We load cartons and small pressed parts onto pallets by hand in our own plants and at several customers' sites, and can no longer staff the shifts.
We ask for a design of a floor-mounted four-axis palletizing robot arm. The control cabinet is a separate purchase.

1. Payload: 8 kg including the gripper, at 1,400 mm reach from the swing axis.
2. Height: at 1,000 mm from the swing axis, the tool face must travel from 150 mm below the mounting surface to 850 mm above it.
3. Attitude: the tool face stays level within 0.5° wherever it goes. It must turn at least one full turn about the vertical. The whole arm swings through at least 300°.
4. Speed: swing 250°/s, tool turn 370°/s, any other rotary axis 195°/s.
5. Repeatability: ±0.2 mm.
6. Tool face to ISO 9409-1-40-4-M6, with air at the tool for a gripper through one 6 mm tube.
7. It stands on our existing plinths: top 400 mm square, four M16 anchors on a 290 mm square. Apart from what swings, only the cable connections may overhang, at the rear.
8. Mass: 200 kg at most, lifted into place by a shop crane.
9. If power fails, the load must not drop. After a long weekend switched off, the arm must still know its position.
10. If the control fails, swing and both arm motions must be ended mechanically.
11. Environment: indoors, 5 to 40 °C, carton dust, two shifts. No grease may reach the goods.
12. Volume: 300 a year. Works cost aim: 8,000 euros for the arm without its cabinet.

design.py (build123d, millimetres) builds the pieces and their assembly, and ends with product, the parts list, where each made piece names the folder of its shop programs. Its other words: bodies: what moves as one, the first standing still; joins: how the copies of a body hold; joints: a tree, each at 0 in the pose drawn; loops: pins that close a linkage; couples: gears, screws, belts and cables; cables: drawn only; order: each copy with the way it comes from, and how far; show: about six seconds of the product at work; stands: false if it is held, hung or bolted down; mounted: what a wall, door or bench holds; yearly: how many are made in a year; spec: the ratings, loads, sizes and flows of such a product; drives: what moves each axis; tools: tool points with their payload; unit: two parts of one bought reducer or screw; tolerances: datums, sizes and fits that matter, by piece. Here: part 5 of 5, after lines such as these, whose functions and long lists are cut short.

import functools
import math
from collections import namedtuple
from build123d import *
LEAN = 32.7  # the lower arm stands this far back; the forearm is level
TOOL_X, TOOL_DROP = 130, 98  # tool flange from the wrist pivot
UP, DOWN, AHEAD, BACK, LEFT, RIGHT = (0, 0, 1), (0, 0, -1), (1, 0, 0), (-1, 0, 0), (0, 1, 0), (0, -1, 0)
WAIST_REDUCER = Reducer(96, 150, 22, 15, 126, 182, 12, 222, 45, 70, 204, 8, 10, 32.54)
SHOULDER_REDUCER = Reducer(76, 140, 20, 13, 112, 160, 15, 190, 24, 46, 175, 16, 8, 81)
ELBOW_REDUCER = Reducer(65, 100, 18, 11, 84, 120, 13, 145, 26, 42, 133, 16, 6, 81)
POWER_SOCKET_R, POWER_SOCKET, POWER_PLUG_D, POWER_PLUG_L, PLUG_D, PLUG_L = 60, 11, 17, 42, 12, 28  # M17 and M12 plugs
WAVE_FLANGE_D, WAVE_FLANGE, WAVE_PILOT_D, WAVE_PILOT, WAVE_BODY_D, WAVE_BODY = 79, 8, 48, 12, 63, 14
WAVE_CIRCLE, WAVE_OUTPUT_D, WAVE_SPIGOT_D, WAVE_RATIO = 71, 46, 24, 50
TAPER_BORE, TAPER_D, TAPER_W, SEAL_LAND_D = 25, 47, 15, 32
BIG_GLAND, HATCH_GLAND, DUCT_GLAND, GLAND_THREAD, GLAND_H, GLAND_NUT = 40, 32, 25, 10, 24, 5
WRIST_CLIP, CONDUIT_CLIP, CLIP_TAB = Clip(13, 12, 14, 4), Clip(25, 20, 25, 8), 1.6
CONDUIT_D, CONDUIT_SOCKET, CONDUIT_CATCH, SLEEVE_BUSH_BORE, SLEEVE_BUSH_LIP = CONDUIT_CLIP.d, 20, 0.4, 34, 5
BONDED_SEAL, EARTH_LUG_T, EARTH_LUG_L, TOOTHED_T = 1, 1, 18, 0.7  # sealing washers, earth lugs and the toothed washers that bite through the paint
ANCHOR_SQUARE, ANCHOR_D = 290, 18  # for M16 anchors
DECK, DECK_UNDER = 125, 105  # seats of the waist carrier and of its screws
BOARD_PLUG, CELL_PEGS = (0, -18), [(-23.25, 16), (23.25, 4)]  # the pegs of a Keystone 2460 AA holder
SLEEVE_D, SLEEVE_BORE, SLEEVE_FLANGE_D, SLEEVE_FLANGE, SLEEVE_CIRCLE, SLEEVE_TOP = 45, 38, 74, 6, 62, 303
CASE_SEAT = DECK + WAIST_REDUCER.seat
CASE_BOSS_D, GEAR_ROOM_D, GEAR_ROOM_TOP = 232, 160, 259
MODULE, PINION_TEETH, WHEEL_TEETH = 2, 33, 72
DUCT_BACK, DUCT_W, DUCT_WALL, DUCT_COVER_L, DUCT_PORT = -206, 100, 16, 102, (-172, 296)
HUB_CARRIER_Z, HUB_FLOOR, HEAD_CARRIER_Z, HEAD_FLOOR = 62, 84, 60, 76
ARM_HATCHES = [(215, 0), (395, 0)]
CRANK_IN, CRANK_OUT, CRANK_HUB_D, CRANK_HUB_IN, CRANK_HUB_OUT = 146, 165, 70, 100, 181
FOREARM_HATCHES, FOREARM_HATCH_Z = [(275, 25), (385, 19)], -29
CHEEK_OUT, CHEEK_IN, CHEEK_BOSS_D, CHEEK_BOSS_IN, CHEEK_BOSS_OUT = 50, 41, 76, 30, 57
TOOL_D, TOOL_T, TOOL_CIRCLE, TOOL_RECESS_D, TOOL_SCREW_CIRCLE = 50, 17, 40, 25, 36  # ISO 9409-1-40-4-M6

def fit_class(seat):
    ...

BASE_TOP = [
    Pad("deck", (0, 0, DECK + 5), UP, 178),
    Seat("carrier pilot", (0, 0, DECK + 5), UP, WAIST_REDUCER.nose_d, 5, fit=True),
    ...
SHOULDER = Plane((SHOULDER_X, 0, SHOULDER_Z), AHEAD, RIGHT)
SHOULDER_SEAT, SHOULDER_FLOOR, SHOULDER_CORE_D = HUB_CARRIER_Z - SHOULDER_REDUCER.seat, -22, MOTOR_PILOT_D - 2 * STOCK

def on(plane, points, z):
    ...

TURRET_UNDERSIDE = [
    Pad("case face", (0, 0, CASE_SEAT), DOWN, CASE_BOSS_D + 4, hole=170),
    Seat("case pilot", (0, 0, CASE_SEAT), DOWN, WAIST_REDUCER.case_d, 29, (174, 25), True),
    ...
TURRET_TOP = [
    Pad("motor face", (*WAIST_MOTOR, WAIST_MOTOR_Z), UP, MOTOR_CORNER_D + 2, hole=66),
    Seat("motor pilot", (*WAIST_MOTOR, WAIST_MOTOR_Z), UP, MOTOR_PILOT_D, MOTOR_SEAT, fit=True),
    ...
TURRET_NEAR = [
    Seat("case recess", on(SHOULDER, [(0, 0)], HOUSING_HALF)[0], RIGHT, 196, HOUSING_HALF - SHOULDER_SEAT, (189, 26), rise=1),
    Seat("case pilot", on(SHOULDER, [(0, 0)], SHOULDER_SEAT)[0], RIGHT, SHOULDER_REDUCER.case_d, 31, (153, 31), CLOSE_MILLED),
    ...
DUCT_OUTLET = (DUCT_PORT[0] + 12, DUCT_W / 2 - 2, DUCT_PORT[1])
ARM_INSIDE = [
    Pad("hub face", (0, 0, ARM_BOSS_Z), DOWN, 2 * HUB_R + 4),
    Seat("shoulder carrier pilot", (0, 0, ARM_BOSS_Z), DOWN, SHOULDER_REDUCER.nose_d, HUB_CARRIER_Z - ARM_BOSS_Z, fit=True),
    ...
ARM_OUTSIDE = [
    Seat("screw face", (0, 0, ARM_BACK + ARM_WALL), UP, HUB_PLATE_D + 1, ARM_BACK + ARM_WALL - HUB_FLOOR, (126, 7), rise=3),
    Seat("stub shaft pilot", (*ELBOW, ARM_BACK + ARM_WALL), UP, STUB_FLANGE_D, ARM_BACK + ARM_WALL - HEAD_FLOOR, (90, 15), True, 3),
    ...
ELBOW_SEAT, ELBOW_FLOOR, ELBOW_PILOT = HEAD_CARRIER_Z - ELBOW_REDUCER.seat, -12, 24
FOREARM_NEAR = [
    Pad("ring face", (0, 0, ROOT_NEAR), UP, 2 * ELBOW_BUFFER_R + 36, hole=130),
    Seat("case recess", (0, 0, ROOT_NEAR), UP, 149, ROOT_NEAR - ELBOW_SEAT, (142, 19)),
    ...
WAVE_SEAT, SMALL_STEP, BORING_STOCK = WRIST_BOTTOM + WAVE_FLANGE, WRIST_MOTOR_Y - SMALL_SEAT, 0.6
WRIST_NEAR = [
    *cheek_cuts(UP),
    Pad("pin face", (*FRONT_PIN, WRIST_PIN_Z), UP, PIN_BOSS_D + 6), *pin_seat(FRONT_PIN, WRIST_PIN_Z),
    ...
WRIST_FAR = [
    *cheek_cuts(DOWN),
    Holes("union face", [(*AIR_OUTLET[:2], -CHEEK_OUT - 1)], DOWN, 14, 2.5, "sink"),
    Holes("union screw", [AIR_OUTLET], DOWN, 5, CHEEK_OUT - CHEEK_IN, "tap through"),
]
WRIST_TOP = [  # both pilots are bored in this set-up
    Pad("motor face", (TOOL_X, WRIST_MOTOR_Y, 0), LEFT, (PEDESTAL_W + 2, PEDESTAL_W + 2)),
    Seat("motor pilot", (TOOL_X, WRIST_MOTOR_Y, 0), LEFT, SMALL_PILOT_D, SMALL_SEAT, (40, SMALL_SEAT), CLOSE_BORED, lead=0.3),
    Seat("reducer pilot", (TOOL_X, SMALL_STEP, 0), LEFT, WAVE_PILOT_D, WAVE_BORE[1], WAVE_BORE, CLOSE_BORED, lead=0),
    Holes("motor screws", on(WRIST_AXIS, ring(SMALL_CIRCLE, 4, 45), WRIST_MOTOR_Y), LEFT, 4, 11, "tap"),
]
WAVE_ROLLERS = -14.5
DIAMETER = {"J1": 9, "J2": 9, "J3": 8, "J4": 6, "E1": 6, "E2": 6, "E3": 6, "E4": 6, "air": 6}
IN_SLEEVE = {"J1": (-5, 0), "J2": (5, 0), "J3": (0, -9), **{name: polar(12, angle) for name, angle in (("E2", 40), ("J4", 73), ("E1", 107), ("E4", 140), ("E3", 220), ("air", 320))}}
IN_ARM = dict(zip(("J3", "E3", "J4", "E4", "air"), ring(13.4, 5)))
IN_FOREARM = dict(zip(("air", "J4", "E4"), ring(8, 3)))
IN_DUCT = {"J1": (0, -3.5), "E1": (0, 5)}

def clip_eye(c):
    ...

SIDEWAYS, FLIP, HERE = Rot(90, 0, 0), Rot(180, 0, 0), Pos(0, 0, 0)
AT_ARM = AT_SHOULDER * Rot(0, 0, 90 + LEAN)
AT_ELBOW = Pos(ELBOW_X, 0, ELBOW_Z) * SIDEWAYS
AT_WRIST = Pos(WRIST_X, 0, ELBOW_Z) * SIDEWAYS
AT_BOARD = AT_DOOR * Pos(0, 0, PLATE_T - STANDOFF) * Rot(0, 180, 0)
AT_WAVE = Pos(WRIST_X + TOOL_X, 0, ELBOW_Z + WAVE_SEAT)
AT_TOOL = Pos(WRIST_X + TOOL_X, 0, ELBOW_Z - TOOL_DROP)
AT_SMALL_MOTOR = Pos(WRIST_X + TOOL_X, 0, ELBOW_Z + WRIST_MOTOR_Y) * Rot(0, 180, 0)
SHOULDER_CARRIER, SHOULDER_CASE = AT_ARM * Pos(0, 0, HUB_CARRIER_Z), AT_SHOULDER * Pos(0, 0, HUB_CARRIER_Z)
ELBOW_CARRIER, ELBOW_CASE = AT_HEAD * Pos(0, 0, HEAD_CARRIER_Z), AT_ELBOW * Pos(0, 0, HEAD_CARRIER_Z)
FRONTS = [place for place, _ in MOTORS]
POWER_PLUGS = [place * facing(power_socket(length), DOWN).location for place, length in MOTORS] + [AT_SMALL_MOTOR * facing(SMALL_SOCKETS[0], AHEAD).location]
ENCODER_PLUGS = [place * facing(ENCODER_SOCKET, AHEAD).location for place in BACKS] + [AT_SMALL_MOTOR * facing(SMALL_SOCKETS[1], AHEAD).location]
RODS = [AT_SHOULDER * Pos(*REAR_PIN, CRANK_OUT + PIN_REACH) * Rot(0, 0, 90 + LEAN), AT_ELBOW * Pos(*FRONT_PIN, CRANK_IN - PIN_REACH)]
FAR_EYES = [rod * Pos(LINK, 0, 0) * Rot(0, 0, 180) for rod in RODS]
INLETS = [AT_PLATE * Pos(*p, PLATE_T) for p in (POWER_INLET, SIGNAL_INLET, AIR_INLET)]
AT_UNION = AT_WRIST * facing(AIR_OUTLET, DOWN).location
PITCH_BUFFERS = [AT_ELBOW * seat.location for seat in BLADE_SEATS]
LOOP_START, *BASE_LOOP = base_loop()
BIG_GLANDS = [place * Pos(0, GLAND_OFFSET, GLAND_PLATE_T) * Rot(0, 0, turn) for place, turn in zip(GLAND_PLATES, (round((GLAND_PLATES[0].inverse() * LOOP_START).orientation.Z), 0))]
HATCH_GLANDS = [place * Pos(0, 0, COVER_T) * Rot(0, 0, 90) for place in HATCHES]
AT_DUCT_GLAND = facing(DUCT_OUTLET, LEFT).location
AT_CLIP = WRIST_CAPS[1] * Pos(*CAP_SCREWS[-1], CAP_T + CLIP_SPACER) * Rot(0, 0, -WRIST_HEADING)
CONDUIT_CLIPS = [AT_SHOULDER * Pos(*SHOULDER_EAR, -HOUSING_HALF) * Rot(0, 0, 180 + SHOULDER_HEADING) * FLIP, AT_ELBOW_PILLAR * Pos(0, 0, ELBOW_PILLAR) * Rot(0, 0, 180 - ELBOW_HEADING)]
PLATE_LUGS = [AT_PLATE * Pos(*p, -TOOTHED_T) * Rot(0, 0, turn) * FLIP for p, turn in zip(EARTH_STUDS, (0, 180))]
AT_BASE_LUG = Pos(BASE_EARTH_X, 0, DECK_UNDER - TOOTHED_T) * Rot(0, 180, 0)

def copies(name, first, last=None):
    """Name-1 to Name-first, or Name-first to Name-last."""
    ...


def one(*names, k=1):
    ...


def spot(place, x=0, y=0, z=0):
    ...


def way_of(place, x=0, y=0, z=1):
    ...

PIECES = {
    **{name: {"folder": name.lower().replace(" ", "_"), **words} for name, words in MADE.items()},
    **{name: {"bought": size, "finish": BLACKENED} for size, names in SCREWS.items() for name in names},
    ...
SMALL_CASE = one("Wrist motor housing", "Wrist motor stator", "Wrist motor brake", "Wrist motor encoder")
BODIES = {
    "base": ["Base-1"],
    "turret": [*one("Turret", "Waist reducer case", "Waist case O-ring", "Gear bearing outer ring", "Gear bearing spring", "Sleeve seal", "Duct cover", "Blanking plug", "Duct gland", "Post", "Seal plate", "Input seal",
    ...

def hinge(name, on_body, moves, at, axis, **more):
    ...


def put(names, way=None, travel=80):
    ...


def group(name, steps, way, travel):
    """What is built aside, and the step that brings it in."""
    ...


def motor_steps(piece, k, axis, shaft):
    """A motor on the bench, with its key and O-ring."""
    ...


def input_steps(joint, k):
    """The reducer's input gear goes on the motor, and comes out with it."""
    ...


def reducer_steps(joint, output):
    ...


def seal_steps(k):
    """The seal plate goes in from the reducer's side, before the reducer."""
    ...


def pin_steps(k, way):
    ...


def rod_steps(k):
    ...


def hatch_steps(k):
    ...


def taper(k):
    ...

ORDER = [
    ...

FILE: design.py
    # Forearm and wrist are joined on the bench, where the shaft and both cones can be pressed
    *group("forearm", [
        put("Forearm-1"),
        *group("wrist", [
            put("Wrist body-1"), *group("wrist reducer", [put(one("Wrist reducer case", "Wrist output bearing", "Wrist output seal", "Flexspline")), put("Wrist reducer O-ring-1", UP, 20)], DOWN, 50),
            put(copies("Wrist reducer screw", 8), DOWN, 30),
            *group("wrist motor", [put(SMALL_CASE + ["Wrist motor rotor-1"]), put("Wrist motor O-ring-1", DOWN, 40), put("Wrist key-1", BACK, 15), put("Wave generator-1", DOWN, 30),
                                   put("Generator washer-1", DOWN, 10), put("Thread-locked generator screw-1", DOWN, 20)], UP, 160), put(copies("Wrist motor screw", 4), UP, 140),
            *group("tool flange", [put("Tool flange-1"), put("Flange dowel-1", UP, 15)], DOWN, 15), put(copies("Tool flange screw", 6), DOWN, 30),
            *pin_steps(4, RIGHT), put(copies("Zero hole screw", 2), RIGHT, 20), put("Air union-1", LEFT, 15)], AHEAD, 90),
        put("Wrist shaft-1", RIGHT, 130), put("Wrist spacer-1", LEFT, 40),
        put("Pivot seal-1", RIGHT, 40), put("Pivot seal-2", LEFT, 40), put(taper(2), RIGHT, 30), put(taper(3), LEFT, 30),
        put("Bearing shim-1", RIGHT, 15), put("Bearing shim-2", LEFT, 15), put("Wrist cap-1", RIGHT, 15), put("Wrist cap-2", LEFT, 15),
        put(copies("Wrist cap screw", 6), RIGHT, 20), put(copies("Wrist cap screw", 7, 11), LEFT, 20),
        *seal_steps(2), *group("elbow reducer", [*reducer_steps("Elbow", RIGHT), put("Drain O-ring-2", RIGHT, 20)], RIGHT, 100), put(copies("Elbow case screw", 16), RIGHT, 60),
        *group("elbow motor", motor_steps("Elbow motor", 1, 3, RIGHT) + input_steps("Elbow", 2), LEFT, 110), put(copies("Motor screw", 9, 12), LEFT, 140),
        put(copies("Elbow stop pin", 2), RIGHT, 40), put(copies("Elbow buffer", 2) + copies("Stop pin screw", 2), RIGHT, 60), put("Grease nipple-3", UP, 20), put("Elbow pillar-1", LEFT, 30)], LEFT, 40),

    put("Crank shaft-1", RIGHT), put(copies("Elbow carrier screw", 6) + ["Drain washer-2"], RIGHT, 110), put("Drain screw-2", RIGHT, 110),
    *group("bell crank", [put("Bell crank-1"), put(one("Crank bearing cone", "Crank bearing cup"), LEFT, 40), put("Crank seal-1", LEFT, 20), put(taper(1), RIGHT, 40),
                          *(put(f"Pitch buffer-{k + 1}", way_of(place), 15) for k, place in enumerate(PITCH_BUFFERS)), *pin_steps(2, RIGHT), *pin_steps(3, LEFT),
                          put("Pin cap-1", RIGHT, 15), put(copies("Pin cap screw", 4), RIGHT, 15),
                          *group("upper rod", rod_steps(2), LEFT, 30), put("Pin washer-3", LEFT, 15), put("Thread-locked pin end screw-3", LEFT, 20)], RIGHT, 120),
    put("Lock nut-1", RIGHT, 20), put("Crank cap-1", RIGHT, 15), put(copies("Crank cap screw", 6) + ["Grease screw-1"], RIGHT, 20),
    *group("rear rod", rod_steps(1), RIGHT, 30), put(["Pin washer-1", "Pin washer-2"], RIGHT, 15), put(["Thread-locked pin end screw-1", "Thread-locked pin end screw-2"], RIGHT, 20),
    put("Pin washer-4", RIGHT, 15), put("Thread-locked pin end screw-4", RIGHT, 20),
    # Here the harness is drawn in, plugs first, while all hatches are open. The glands' slit inserts and the conduits close round it; it has no step of its own
    *group("waist gland", [put("Gland plate-2"), put("Waist gland-1", UP, 15), put("Large gland nut-2", DOWN, 15)], UP, 30), put(copies("Gland plate screw", 3, 4), UP, 20),
    *(step for k in (1, 2, 3, 4) for step in hatch_steps(k)), put("Clip spacer-1", LEFT, 20), put(copies("Conduit clip", 2) + ["Cable clip-1"], LEFT, 20), put(copies("Conduit clip screw", 2) + ["Clip screw-1"], LEFT, 20),
    put("Duct gland-1", LEFT, 20), put("Blanking plug-1", RIGHT, 15),
    *(put(name, way_of(place), 15) for name, place in zip([*copies("Power plug", 3), "Wrist power plug-1", *copies("Encoder plug", 4)], POWER_PLUGS + ENCODER_PLUGS)),
    put("Duct cover-1", UP, 15), put(copies("Duct screw", 5), UP, 20), *group("gasket", [put("Gasket-1"), put(copies("Gasket spacer", 8), BACK, 15)], BACK, 15),
    *group("connector plate", [put("Connector plate-1"), put(copies("Door nut", 4), AHEAD, 20), put(one("Power connector", "Signal connector", "Air inlet"), BACK, 30),
                               put(one("Power connector nut", "Signal connector nut", "Air inlet nut") + copies("Plate toothed washer", 2), AHEAD, 30),
                               put(copies("Plate earth lug", 2), AHEAD, 30), put(copies("Earth screw", 2), AHEAD, 30), put(copies("Earth nut", 2), BACK, 20),
                               put(copies("Long pillar", 2), AHEAD, 30), put(copies("Pillar screw", 2), BACK, 20),
                               *group("base gland", [put("Gland plate-1"), put("Base gland-1", AHEAD, 15), put("Large gland nut-1", BACK, 15)], AHEAD, 30),
                               put(copies("Gland plate screw", 2), AHEAD, 20)], BACK, 130),
    put(copies("Plate screw", 8), BACK, 20), *group("door gasket", [put("Door gasket-1"), put(copies("Door spacer", 4), BACK, 15)], BACK, 15),
    *group("battery door", [put("Battery door-1"), put(copies("Standoff", 4), BACK, 20), put("Battery board-1", AHEAD, 20), put(copies("Board screw", 4), AHEAD, 15)], BACK, 40),
    put(copies("Door screw", 4), BACK, 20), put("Floor cover-1", DOWN, 20), put(copies("Floor cover screw", 8), DOWN, 20),
]


def led(body, place, at, way, aside=(0, 0), across=None):
    """A point of a cable, moved aside in its bundle: along across."""
    along = Vector(way).normalized()
    across = Vector(across or (LEFT if abs(along.Y) < 0.9 else AHEAD))
    across = (across - along * along.dot(across)).normalized()
    return [body, spot(place, *(Vector(at) + across * aside[0] + along.cross(across) * aside[1])), way_of(place, *along)]


def gripped(body, gland, hole, way=1):
    """Through a gland: outward, or inward if way is -1."""
    return [[body, spot(gland, *hole, z), way_of(gland, 0, 0, way)] for z in (-GLAND_THREAD, GLAND_H)[::way]]


def run(aside, across, *points):
    """Points (body, place, way) of a bundle, for one of its cables."""
    return [led(body, HERE, at, way, aside, across) for body, at, way in points]


def clipped(body, place, clip, way=1):
    """Through a clip's eye."""
    return [(body, spot(place, way * x, *clip_eye(clip)), way_of(place, way, 0, 0)) for x in (-clip.w / 2, clip.w / 2)]


def socketed(gland, way=1):
    """A conduit's end in the socket of a gland on the lower arm."""
    return [["lower arm", spot(gland, z=z), way_of(gland, 0, 0, way)] for z in (GLAND_H - CONDUIT_SOCKET, GLAND_H)[::way]]


def to_turret(name, inlet, start):
    """From the connector plate to its gland, round the loop that shares the waist's twist and lets the plate come out, and up the sleeve to the waist's gland."""
    aside = IN_SLEEVE[name]
    loop = [["base", spot(place, *aside), way_of(place)] for place in BASE_LOOP]
    return [["base", spot(INLETS[inlet], *start, -20), AHEAD], *gripped("base", BIG_GLANDS[0], aside), *loop, *gripped("turret", BIG_GLANDS[1], aside)]


def to_duct(name, inlet, start):
    """The waist motor's cables turn over above the gland, and down into the duct."""
    (x, y), height, r = IN_SLEEVE[name], DUCT_PORT[1] - IN_DUCT[name][1], 30
    top = spot(BIG_GLANDS[1], z=GLAND_H)[2]
    over_gland = [([x - r, y, top + r], BACK), ([x - 2 * r, y, top], DOWN), ([x - 2 * r, y, height + r], DOWN), ([x - 3 * r, y, height], BACK), ([DUCT_OUTLET[0] + DUCT_OUTLET[1] - GLAND_THREAD - y, y, height], BACK)]
    return [*to_turret(name, inlet, start), *(["turret", *point] for point in over_gland), *gripped("turret", AT_DUCT_GLAND, IN_DUCT[name])]


def through_link(body, k, aside, inner):
    """In at one hatch, along the hollow through the inner points, and out at the next."""
    return gripped(body, HATCH_GLANDS[k], aside, -1) + inner + gripped(body, HATCH_GLANDS[k + 1], (aside[0], -aside[1]))


# The middle lines of the two conduits. Each is held by a clip at one end and in a gland's socket on the lower arm at the other, clear of all links over its joint's range; the shoulder's bends to R60 at the least, the elbow's to R90
SHOULDER_LOOP = [*clipped("turret", CONDUIT_CLIPS[0], CONDUIT_CLIP, -1), ("turret", (6, 86, 533), (-0.72, 0.58, 0.38)), ("lower arm", (-61, 157, 572), (-0.5, 0.54, 0.68)),
                 ("lower arm", (-81, 167, 655), (0.17, -0.38, 0.91)), ("lower arm", (-37, 95, 704), (0.55, -0.83, -0.08)), ("lower arm", (19, 33, 650), (0.52, -0.44, -0.73))]
ELBOW_LOOP = [("lower arm", (-79, 69, 711), (-0.5, 0.84, -0.2)), ("lower arm", (-143, 167, 728), (-0.4, 0.72, 0.56)), ("forearm", (-146, 221, 829), (0.4, 0.13, 0.9)),
              *clipped("forearm", CONDUIT_CLIPS[1], CONDUIT_CLIP, -1)]


def to_elbow(name, inlet, start):
    """Up to the shoulder's clip, through its conduit, the lower arm and the elbow's conduit."""
    aside = x, y = IN_ARM[name]
    packed = (0.9 * x, -0.9 * y)
    inner = [led("lower arm", AT_ARM, (along, 0, z), AHEAD, (-x, y)) for along, z in ((ARM_HATCHES[0][0] + 34, 125), (ARM_HATCHES[1][0] - 29, 120))]
    return [*to_turret(name, inlet, start), *run(packed, (0.87, 0.5, 0), *SHOULDER_LOOP), *through_link("lower arm", 0, aside, inner),
            *run(packed, (0.87, 0.5, 0), *ELBOW_LOOP[:2]), *run(packed, (0.8, 0, -0.6), *ELBOW_LOOP[2:])]


def to_wrist(name, inlet, start):
    """On through the forearm, and in a loop that bends to R45 at the least to the clip beside the wrist's axis."""
    aside, (x0, y0), (x1, y1) = IN_FOREARM[name], *FOREARM_HATCHES
    inner = [led("forearm", AT_ELBOW, (x, y, 9), AHEAD, (-aside[0], aside[1])) for x, y in ((x0 + 30, y0), (x1 - 30, y1))]
    return [*to_elbow(name, inlet, start), *run((aside[0], -aside[1]), DOWN, ("forearm", (60, 195, 942), (0.85, -0.5, -0.15))), *through_link("forearm", 2, aside, inner),
            *run((0.88 * aside[0], -0.88 * aside[1]), DOWN, ("forearm", (305, 126, 926), (0.94, 0.1, 0.3)), *clipped("wrist", AT_CLIP, WRIST_CLIP))]


def into(body, plug, length=PLUG_L):
    return [[body, spot(plug, z=length), way_of(plug, 0, 0, -1)]]


def cable(d, route, finish="black rubber"):
    return {"d": d, "finish": finish, "through": route}


POWER, SIGNAL, AIR = range(3)  # the inlets
# The cabinet (3 x 380 V, 4 kVA) holds the breaker, the four drives, the fused 24 V supply and the stop circuit, which cuts the drives and lets the brakes fall.
# Rail                 Source                        Load                               Way
# 3 x 220 V, 21 A peak drives 1 and 2                J1 and J2 motors, 7 A each         power connector, 9 mm cables (4 x 1.5 + 2 x 0.5 mm2)
# 3 x 220 V, 12 A peak drive 3                       J3 motor, 4 A                      power connector, 8 mm cable (4 x 1 + 2 x 0.5 mm2)
# 3 x 220 V, 5 A peak  drive 4                       J4 motor, 1.6 A                    power connector, 6 mm cable (4 x 0.5 + 2 x 0.25 mm2)
# 24 V, 2.7 A          brake output of each drive    three brakes of 0.8 A, one of 0.3  the two thin cores of each motor cable
# 5 V, 0.6 A           encoder input of each drive   four encoders and thermistors      signal connector, 6 mm shielded cables E1 to E4
# 3.6 V, 0.2 mA        cell and supercapacitor       the encoders' turn counters        3 mm lead to the signal connector, then the encoder cables
# Earth                cabinet                       motors' frames, plate, base        a core of each motor cable; a 4 mm2 wire to one stud of the plate, and one from the other to the base
# Air, 0.6 MPa         shop                          the user's gripper                 air inlet, 6 mm tube to the union on the wrist
# All lines are robot cables for 360 degrees of twist a metre and, where they move, bends of 7.5 diameters.
# Between the base's gland and the waist's they twist by 170 degrees over 0.67 m, and bend to R68 (9 mm), R64 (8 mm) and R60 (6 mm) at the least
ROUTES = {
    "J1": [*to_duct("J1", POWER, (9, 0)), ["turret", [-140, 150, 360], [0.3, 0.3, 0.9]], ["turret", [-68, 161, 508], AHEAD], *into("turret", POWER_PLUGS[0], POWER_PLUG_L)],
    "E1": [*to_duct("E1", SIGNAL, (4, 3)), ["turret", [-175, 110, 380], UP], *into("turret", ENCODER_PLUGS[0])],
    "J2": [*to_turret("J2", POWER, (-8, 0)), ["turret", [50, 22, 384], [0.6, 0.8, 0]], ["turret", [72, 120, 372], LEFT], ["turret", [88, 235, 352], [0.3, 1, 0]], ["turret", [135, 276, 348], AHEAD],
           *into("turret", POWER_PLUGS[1], POWER_PLUG_L)],
    "E2": [*to_turret("E2", SIGNAL, (-4, 3)), ["turret", [44, 16, 400], [0.7, 0.6, 0.3]], ["turret", [66, 100, 404], LEFT], ["turret", [50, 176, 407], LEFT], *into("turret", ENCODER_PLUGS[1])],
    "J3": [*to_elbow("J3", POWER, (0, 8)), ["forearm", [-4, 248, 942], LEFT], ["forearm", [-45, 280, 942], BACK], *into("forearm", POWER_PLUGS[2], POWER_PLUG_L)],
    "E3": [*to_elbow("E3", SIGNAL, (4, -4)), ["forearm", [14, 200, 912], [0, -0.4, -0.9]], *into("forearm", ENCODER_PLUGS[2])],
    "J4": [*to_wrist("J4", POWER, (0, -8)), ["wrist", [488, 60, 894], [0.65, -0.55, 0.5]], *into("wrist", POWER_PLUGS[3])],
    "E4": [*to_wrist("E4", SIGNAL, (-4, -4)), ["wrist", [482, 68, 904], [0.45, -0.4, 0.8]], *into("wrist", ENCODER_PLUGS[3])],
    "air": [*to_wrist("air", AIR, (0, 0)), ["wrist", [480, 70, 882], [0.95, -0.3, 0]], led("wrist", AT_UNION, (0, -16, 12), LEFT)],
}
EARTH = "#9ac832 plastic"
# The air tube and the two slit corrugated polyurethane conduits, 20 mm inside, are listed among the cables
CABLES = [
    *(cable(DIAMETER[name], route, "blue plastic" if name == "air" else "black rubber") for name, route in ROUTES.items()),
    cable(CONDUIT_D, [*run((0, 0), None, *SHOULDER_LOOP), *socketed(HATCH_GLANDS[0], -1)]),
    cable(CONDUIT_D, [*socketed(HATCH_GLANDS[1]), *run((0, 0), None, *ELBOW_LOOP)]),
    # The cell's lead is long enough for the door to be laid aside
    cable(3, [["base", spot(AT_BOARD, *BOARD_PLUG, 9), AHEAD], ["base", [-235, 30, 135], LEFT], ["base", [-212, 55, 125], AHEAD], ["base", [-196, 20, 112], RIGHT], ["base", [-215, -20, 90], DOWN],
              ["base", spot(INLETS[SIGNAL], 0, 8, -20), BACK]]),
    cable(4, [["base", spot(INLETS[POWER], 0, 15, -20), AHEAD], ["base", [-232, 8, 82], RIGHT], ["base", [-250, -9, 90], BACK], led("base", PLATE_LUGS[0], (EARTH_LUG_L, 0, 3), BACK)], EARTH),
    cable(4, [led("base", PLATE_LUGS[1], (EARTH_LUG_L, 0, 3), AHEAD), ["base", [-252, -22, 96], AHEAD], ["base", [-190, -46, 86], [0.9, -0.1, -0.2]], ["base", [-146, -44, 70], [0.8, -0.4, -0.3]],
              ["base", [-75, -110, 50], AHEAD], ["base", [-60, -60, 70], [-0.7, 0.7, 0.2]], ["base", [-98, -18, 94], LEFT], led("base", AT_BASE_LUG, (EARTH_LUG_L, 0, 3), BACK)], EARTH),
]


def held(features, position, *datums, close=0.03):
    """The pilots and bearing seats of a piece are H7, and their axes lie in zones of this diameter from the datums.
    The two pilots that line a motor up with its reducer have a closer fit, and are cut in one set-up: the reducer's is datum B, and the motor's has the close zone."""
    def zone(f):
        return {"position": position} if fit_class(f) == "H7" else {"position": close} if f.name == "motor pilot" else {}
    rows = [{"at": [round(v, 2) for v in Vector(f.at) - Vector(f.way) * 2], "d": f.d, "size": fit_class(f), **zone(f)} for f in features if f.name.endswith(("pilot", "bearing seat"))]
    return {"general": "ISO 2768-mK", "datums": [list(p) for p in datums], "features": rows}


TOLERANCES = {
    "Base": held(BASE_TOP, 0.05, (SLEEVE_FLANGE_D / 2, 0, DECK), (WAIST_REDUCER.nose_d / 2, 0, DECK + 2)),
    "Turret": held(TURRET_UNDERSIDE + TURRET_TOP + TURRET_NEAR, 0.06, *on(SHOULDER, [(SHOULDER_REDUCER.flange_d / 2, 0)], SHOULDER_SEAT),
                   *on(SHOULDER, [(SHOULDER_REDUCER.case_d / 2, 0)], SHOULDER_SEAT - 2), (CASE_BOSS_D / 2 - 4, 0, CASE_SEAT)),
    "Lower arm": held(ARM_INSIDE + ARM_OUTSIDE, 0.1, (0, 0, HUB_CARRIER_Z), (SHOULDER_REDUCER.nose_d / 2, 0, HUB_CARRIER_Z - 2)),
    "Forearm": held(FOREARM_NEAR, 0.1, (ELBOW_REDUCER.flange_d / 2, 0, ELBOW_SEAT), (ELBOW_REDUCER.case_d / 2, 0, ELBOW_SEAT - 2)),
    "Wrist body": held(WRIST_NEAR + WRIST_FAR + WRIST_TOP, 0.05, (TOOL_X + WAVE_BODY_D / 2, WAVE_SEAT, 0), (TOOL_X + WAVE_PILOT_D / 2, WAVE_SEAT + 2, 0), (TAPER_D / 2, 0, CHEEK_BOSS_OUT - 2), close=0.02),
}

product = {
    "name": "Four-axis palletizing robot arm, 8 kg",
    "yearly": 300,
    "pieces": PIECES,
    "bodies": BODIES,
    "joins": [*([f"Standoff-{k}", "Battery door-1", "press"] for k in (1, 2, 3, 4)), *([f"Door nut-{k}", "Connector plate-1", "press"] for k in (1, 2, 3, 4)), *([f"Post dowel-{k}", "Turret-1", "press"] for k in (1, 2)),
              *([name, "Lower arm-1", "press"] for name in copies("Stop dowel", 2) + copies("Carrier dowel", 2, 3)),
              *([name, "Base-1", "press"] for name in ["Carrier dowel-1", "Waist seal-1", *copies("Waist stop dowel", 2)]), ["Flange dowel-1", "Tool flange-1", "press"],
              *([f"Sleeve bush-{k}", "Cable sleeve-1", "press"] for k in (1, 2)), *([f"Elbow buffer-{k}", f"Elbow stop pin-{k}", "press"] for k in (1, 2)),
              ["Sleeve seal-1", "Turret-1", "press"], ["Seal plate-1", "Turret-1", "press"], ["Seal plate-2", "Forearm-1", "press"], *([f"Input seal-{k}", f"Seal plate-{k}", "press"] for k in (1, 2)),
              ["Crank seal-1", "Bell crank-1", "press"], ["Pivot seal-1", "Wrist body-1", "press"], ["Pivot seal-2", "Wrist body-1", "press"], ["Wrist output seal-1", "Wrist reducer case-1", "press"], ["Wrist shaft-1", "Forearm-1", "press"],
              ["Gear bearing inner ring-1", "Centre gear-1", "press"], ["Crank bearing cup-1", "Bell crank-1", "press"], ["Taper bearing cup-1", "Bell crank-1", "press"],
              ["Taper bearing cone-2", "Wrist shaft-1", "press"], ["Taper bearing cone-3", "Wrist shaft-1", "press"]],
    "joints": [
        hinge("J1", "base", "turret", [0, 0, DECK + 50], UP, range=[-170, 170]),
        # The forearm's pitch is J2 + J3. The controller keeps it between 15 degrees up and 110 down, and the buffers on the crank's horn meet it at 17.5 and 111.5.
        # Their stroke ends short of 26 up, where the upper parallelogram goes flat, and of 116.4 down, where it would meet the wrist motor.
        hinge("J2", "turret", "lower arm", spot(SHOULDER_CASE, z=-35), LEFT, range=[LEAN - 40, LEAN + 90], after={"J3": -10.7}),
        hinge("J3", "lower arm", "forearm", spot(ELBOW_CASE, z=-30), LEFT, range=[-90 - LEAN, 68 - LEAN], after={"J2": 108}),
        # The wrist, crank and rod pivots turn only as far as the rods lead them, and have no range of their own
        hinge("wrist pivot", "forearm", "wrist", spot(AT_WRIST), LEFT),
        hinge("J4", "wrist", "flange", spot(AT_WAVE, z=WAVE_ROLLERS), UP, range=[-360, 360]),
        hinge("crank pivot", "lower arm", "bell crank", spot(AT_ELBOW, z=CRANK_IN), LEFT),
        hinge("rear rod pivot", "turret", "rear rod", spot(RODS[0]), LEFT),
        hinge("upper rod pivot", "bell crank", "upper rod", spot(RODS[1]), LEFT),
        hinge("centre gear", "turret", "centre gear", [0, 0, GEAR_ROOM_TOP + 4], UP),
        hinge("waist rotor", "turret", "waist rotor", spot(FRONTS[0], z=-8), UP),
        hinge("shoulder rotor", "turret", "shoulder rotor", spot(FRONTS[1], z=-8), LEFT),
        hinge("elbow rotor", "forearm", "elbow rotor", spot(FRONTS[2], z=-8), LEFT),
        hinge("wrist rotor", "wrist", "wrist rotor", spot(AT_SMALL_MOTOR, z=-4), UP),
    ],
    "loops": [{"between": ["rear rod", "bell crank"], "at": spot(FAR_EYES[0]), "axis": LEFT, "type": "ball"}, {"between": ["upper rod", "wrist"], "at": spot(FAR_EYES[1]), "axis": LEFT, "type": "ball"}],
    "couples": [
        {"follows": "centre gear", "drive": "J1", "ratio": -WAIST_REDUCER.ratio, "between": ["Waist reducer input-1", "Waist reducer carrier-1"], "unit": True},
        {"follows": "waist rotor", "drive": "centre gear", "ratio": -WHEEL_TEETH / PINION_TEETH, "between": ["Pinion-1", "Centre gear-1"]},
        {"follows": "shoulder rotor", "drive": "J2", "ratio": SHOULDER_REDUCER.ratio, "between": ["Shoulder reducer input-1", "Shoulder reducer carrier-1"], "unit": True},
        {"follows": "elbow rotor", "drive": "J3", "ratio": -ELBOW_REDUCER.ratio, "between": ["Elbow reducer input-1", "Elbow reducer carrier-1"], "unit": True},
        {"follows": "wrist rotor", "drive": "J4", "ratio": -WAVE_RATIO, "between": ["Wave generator-1", "Flexspline-1"], "unit": True},
    ],
    # Motor torque x ratio x 0.75, or what the reducer bears for good if that is less: J1 7.5 x 71, J2 7.5 x 81, J3 4 x 81, J4 0.64 x 50.
    "drives": [
        {"joint": "J1", "by": ["Motor stator-1", "Motor rotor-1"], "rated": 399, "peak": 1000, "speed": 250, "brake": True},
        {"joint": "J2", "by": ["Motor stator-2", "Motor rotor-2"], "rated": 412, "peak": 1029, "speed": 195, "brake": True},
        {"joint": "J3", "by": ["Elbow motor stator-1", "Elbow motor rotor-1"], "rated": 167, "peak": 412, "speed": 195, "brake": True},
        {"joint": "J4", "by": ["Wrist motor stator-1", "Wrist motor rotor-1"], "rated": 24, "peak": 44, "speed": 370, "brake": True},
    ],
    "tools": [{"on": "Tool flange-1", "at": spot(AT_TOOL), "payload_kg": 8}],
    "cables": CABLES,
    "order": ORDER,
    "tolerances": TOLERANCES,
    "show": [{"move": dict(zip(("J1", "J2", "J3", "J4"), pose)), "seconds": seconds} for pose, seconds in (
        ((-50, 70, -15, 50), 1.2), ((-50, 40, -25, 50), 0.6), ((60, 45, -35, -130), 1.4), ((60, 88, -45, -130), 0.8), ((60, 45, -35, -130), 0.7), ((0, 0, 0, 0), 1.3))],
    "stands": False,
    "mounted": ["Base-1"],
    "spec": {"mates": [["Tool flange-1", f"PCD {TOOL_CIRCLE}"], ["Base-1", f"holes {ANCHOR_SQUARE}"]],
             "grams": 165000},
}
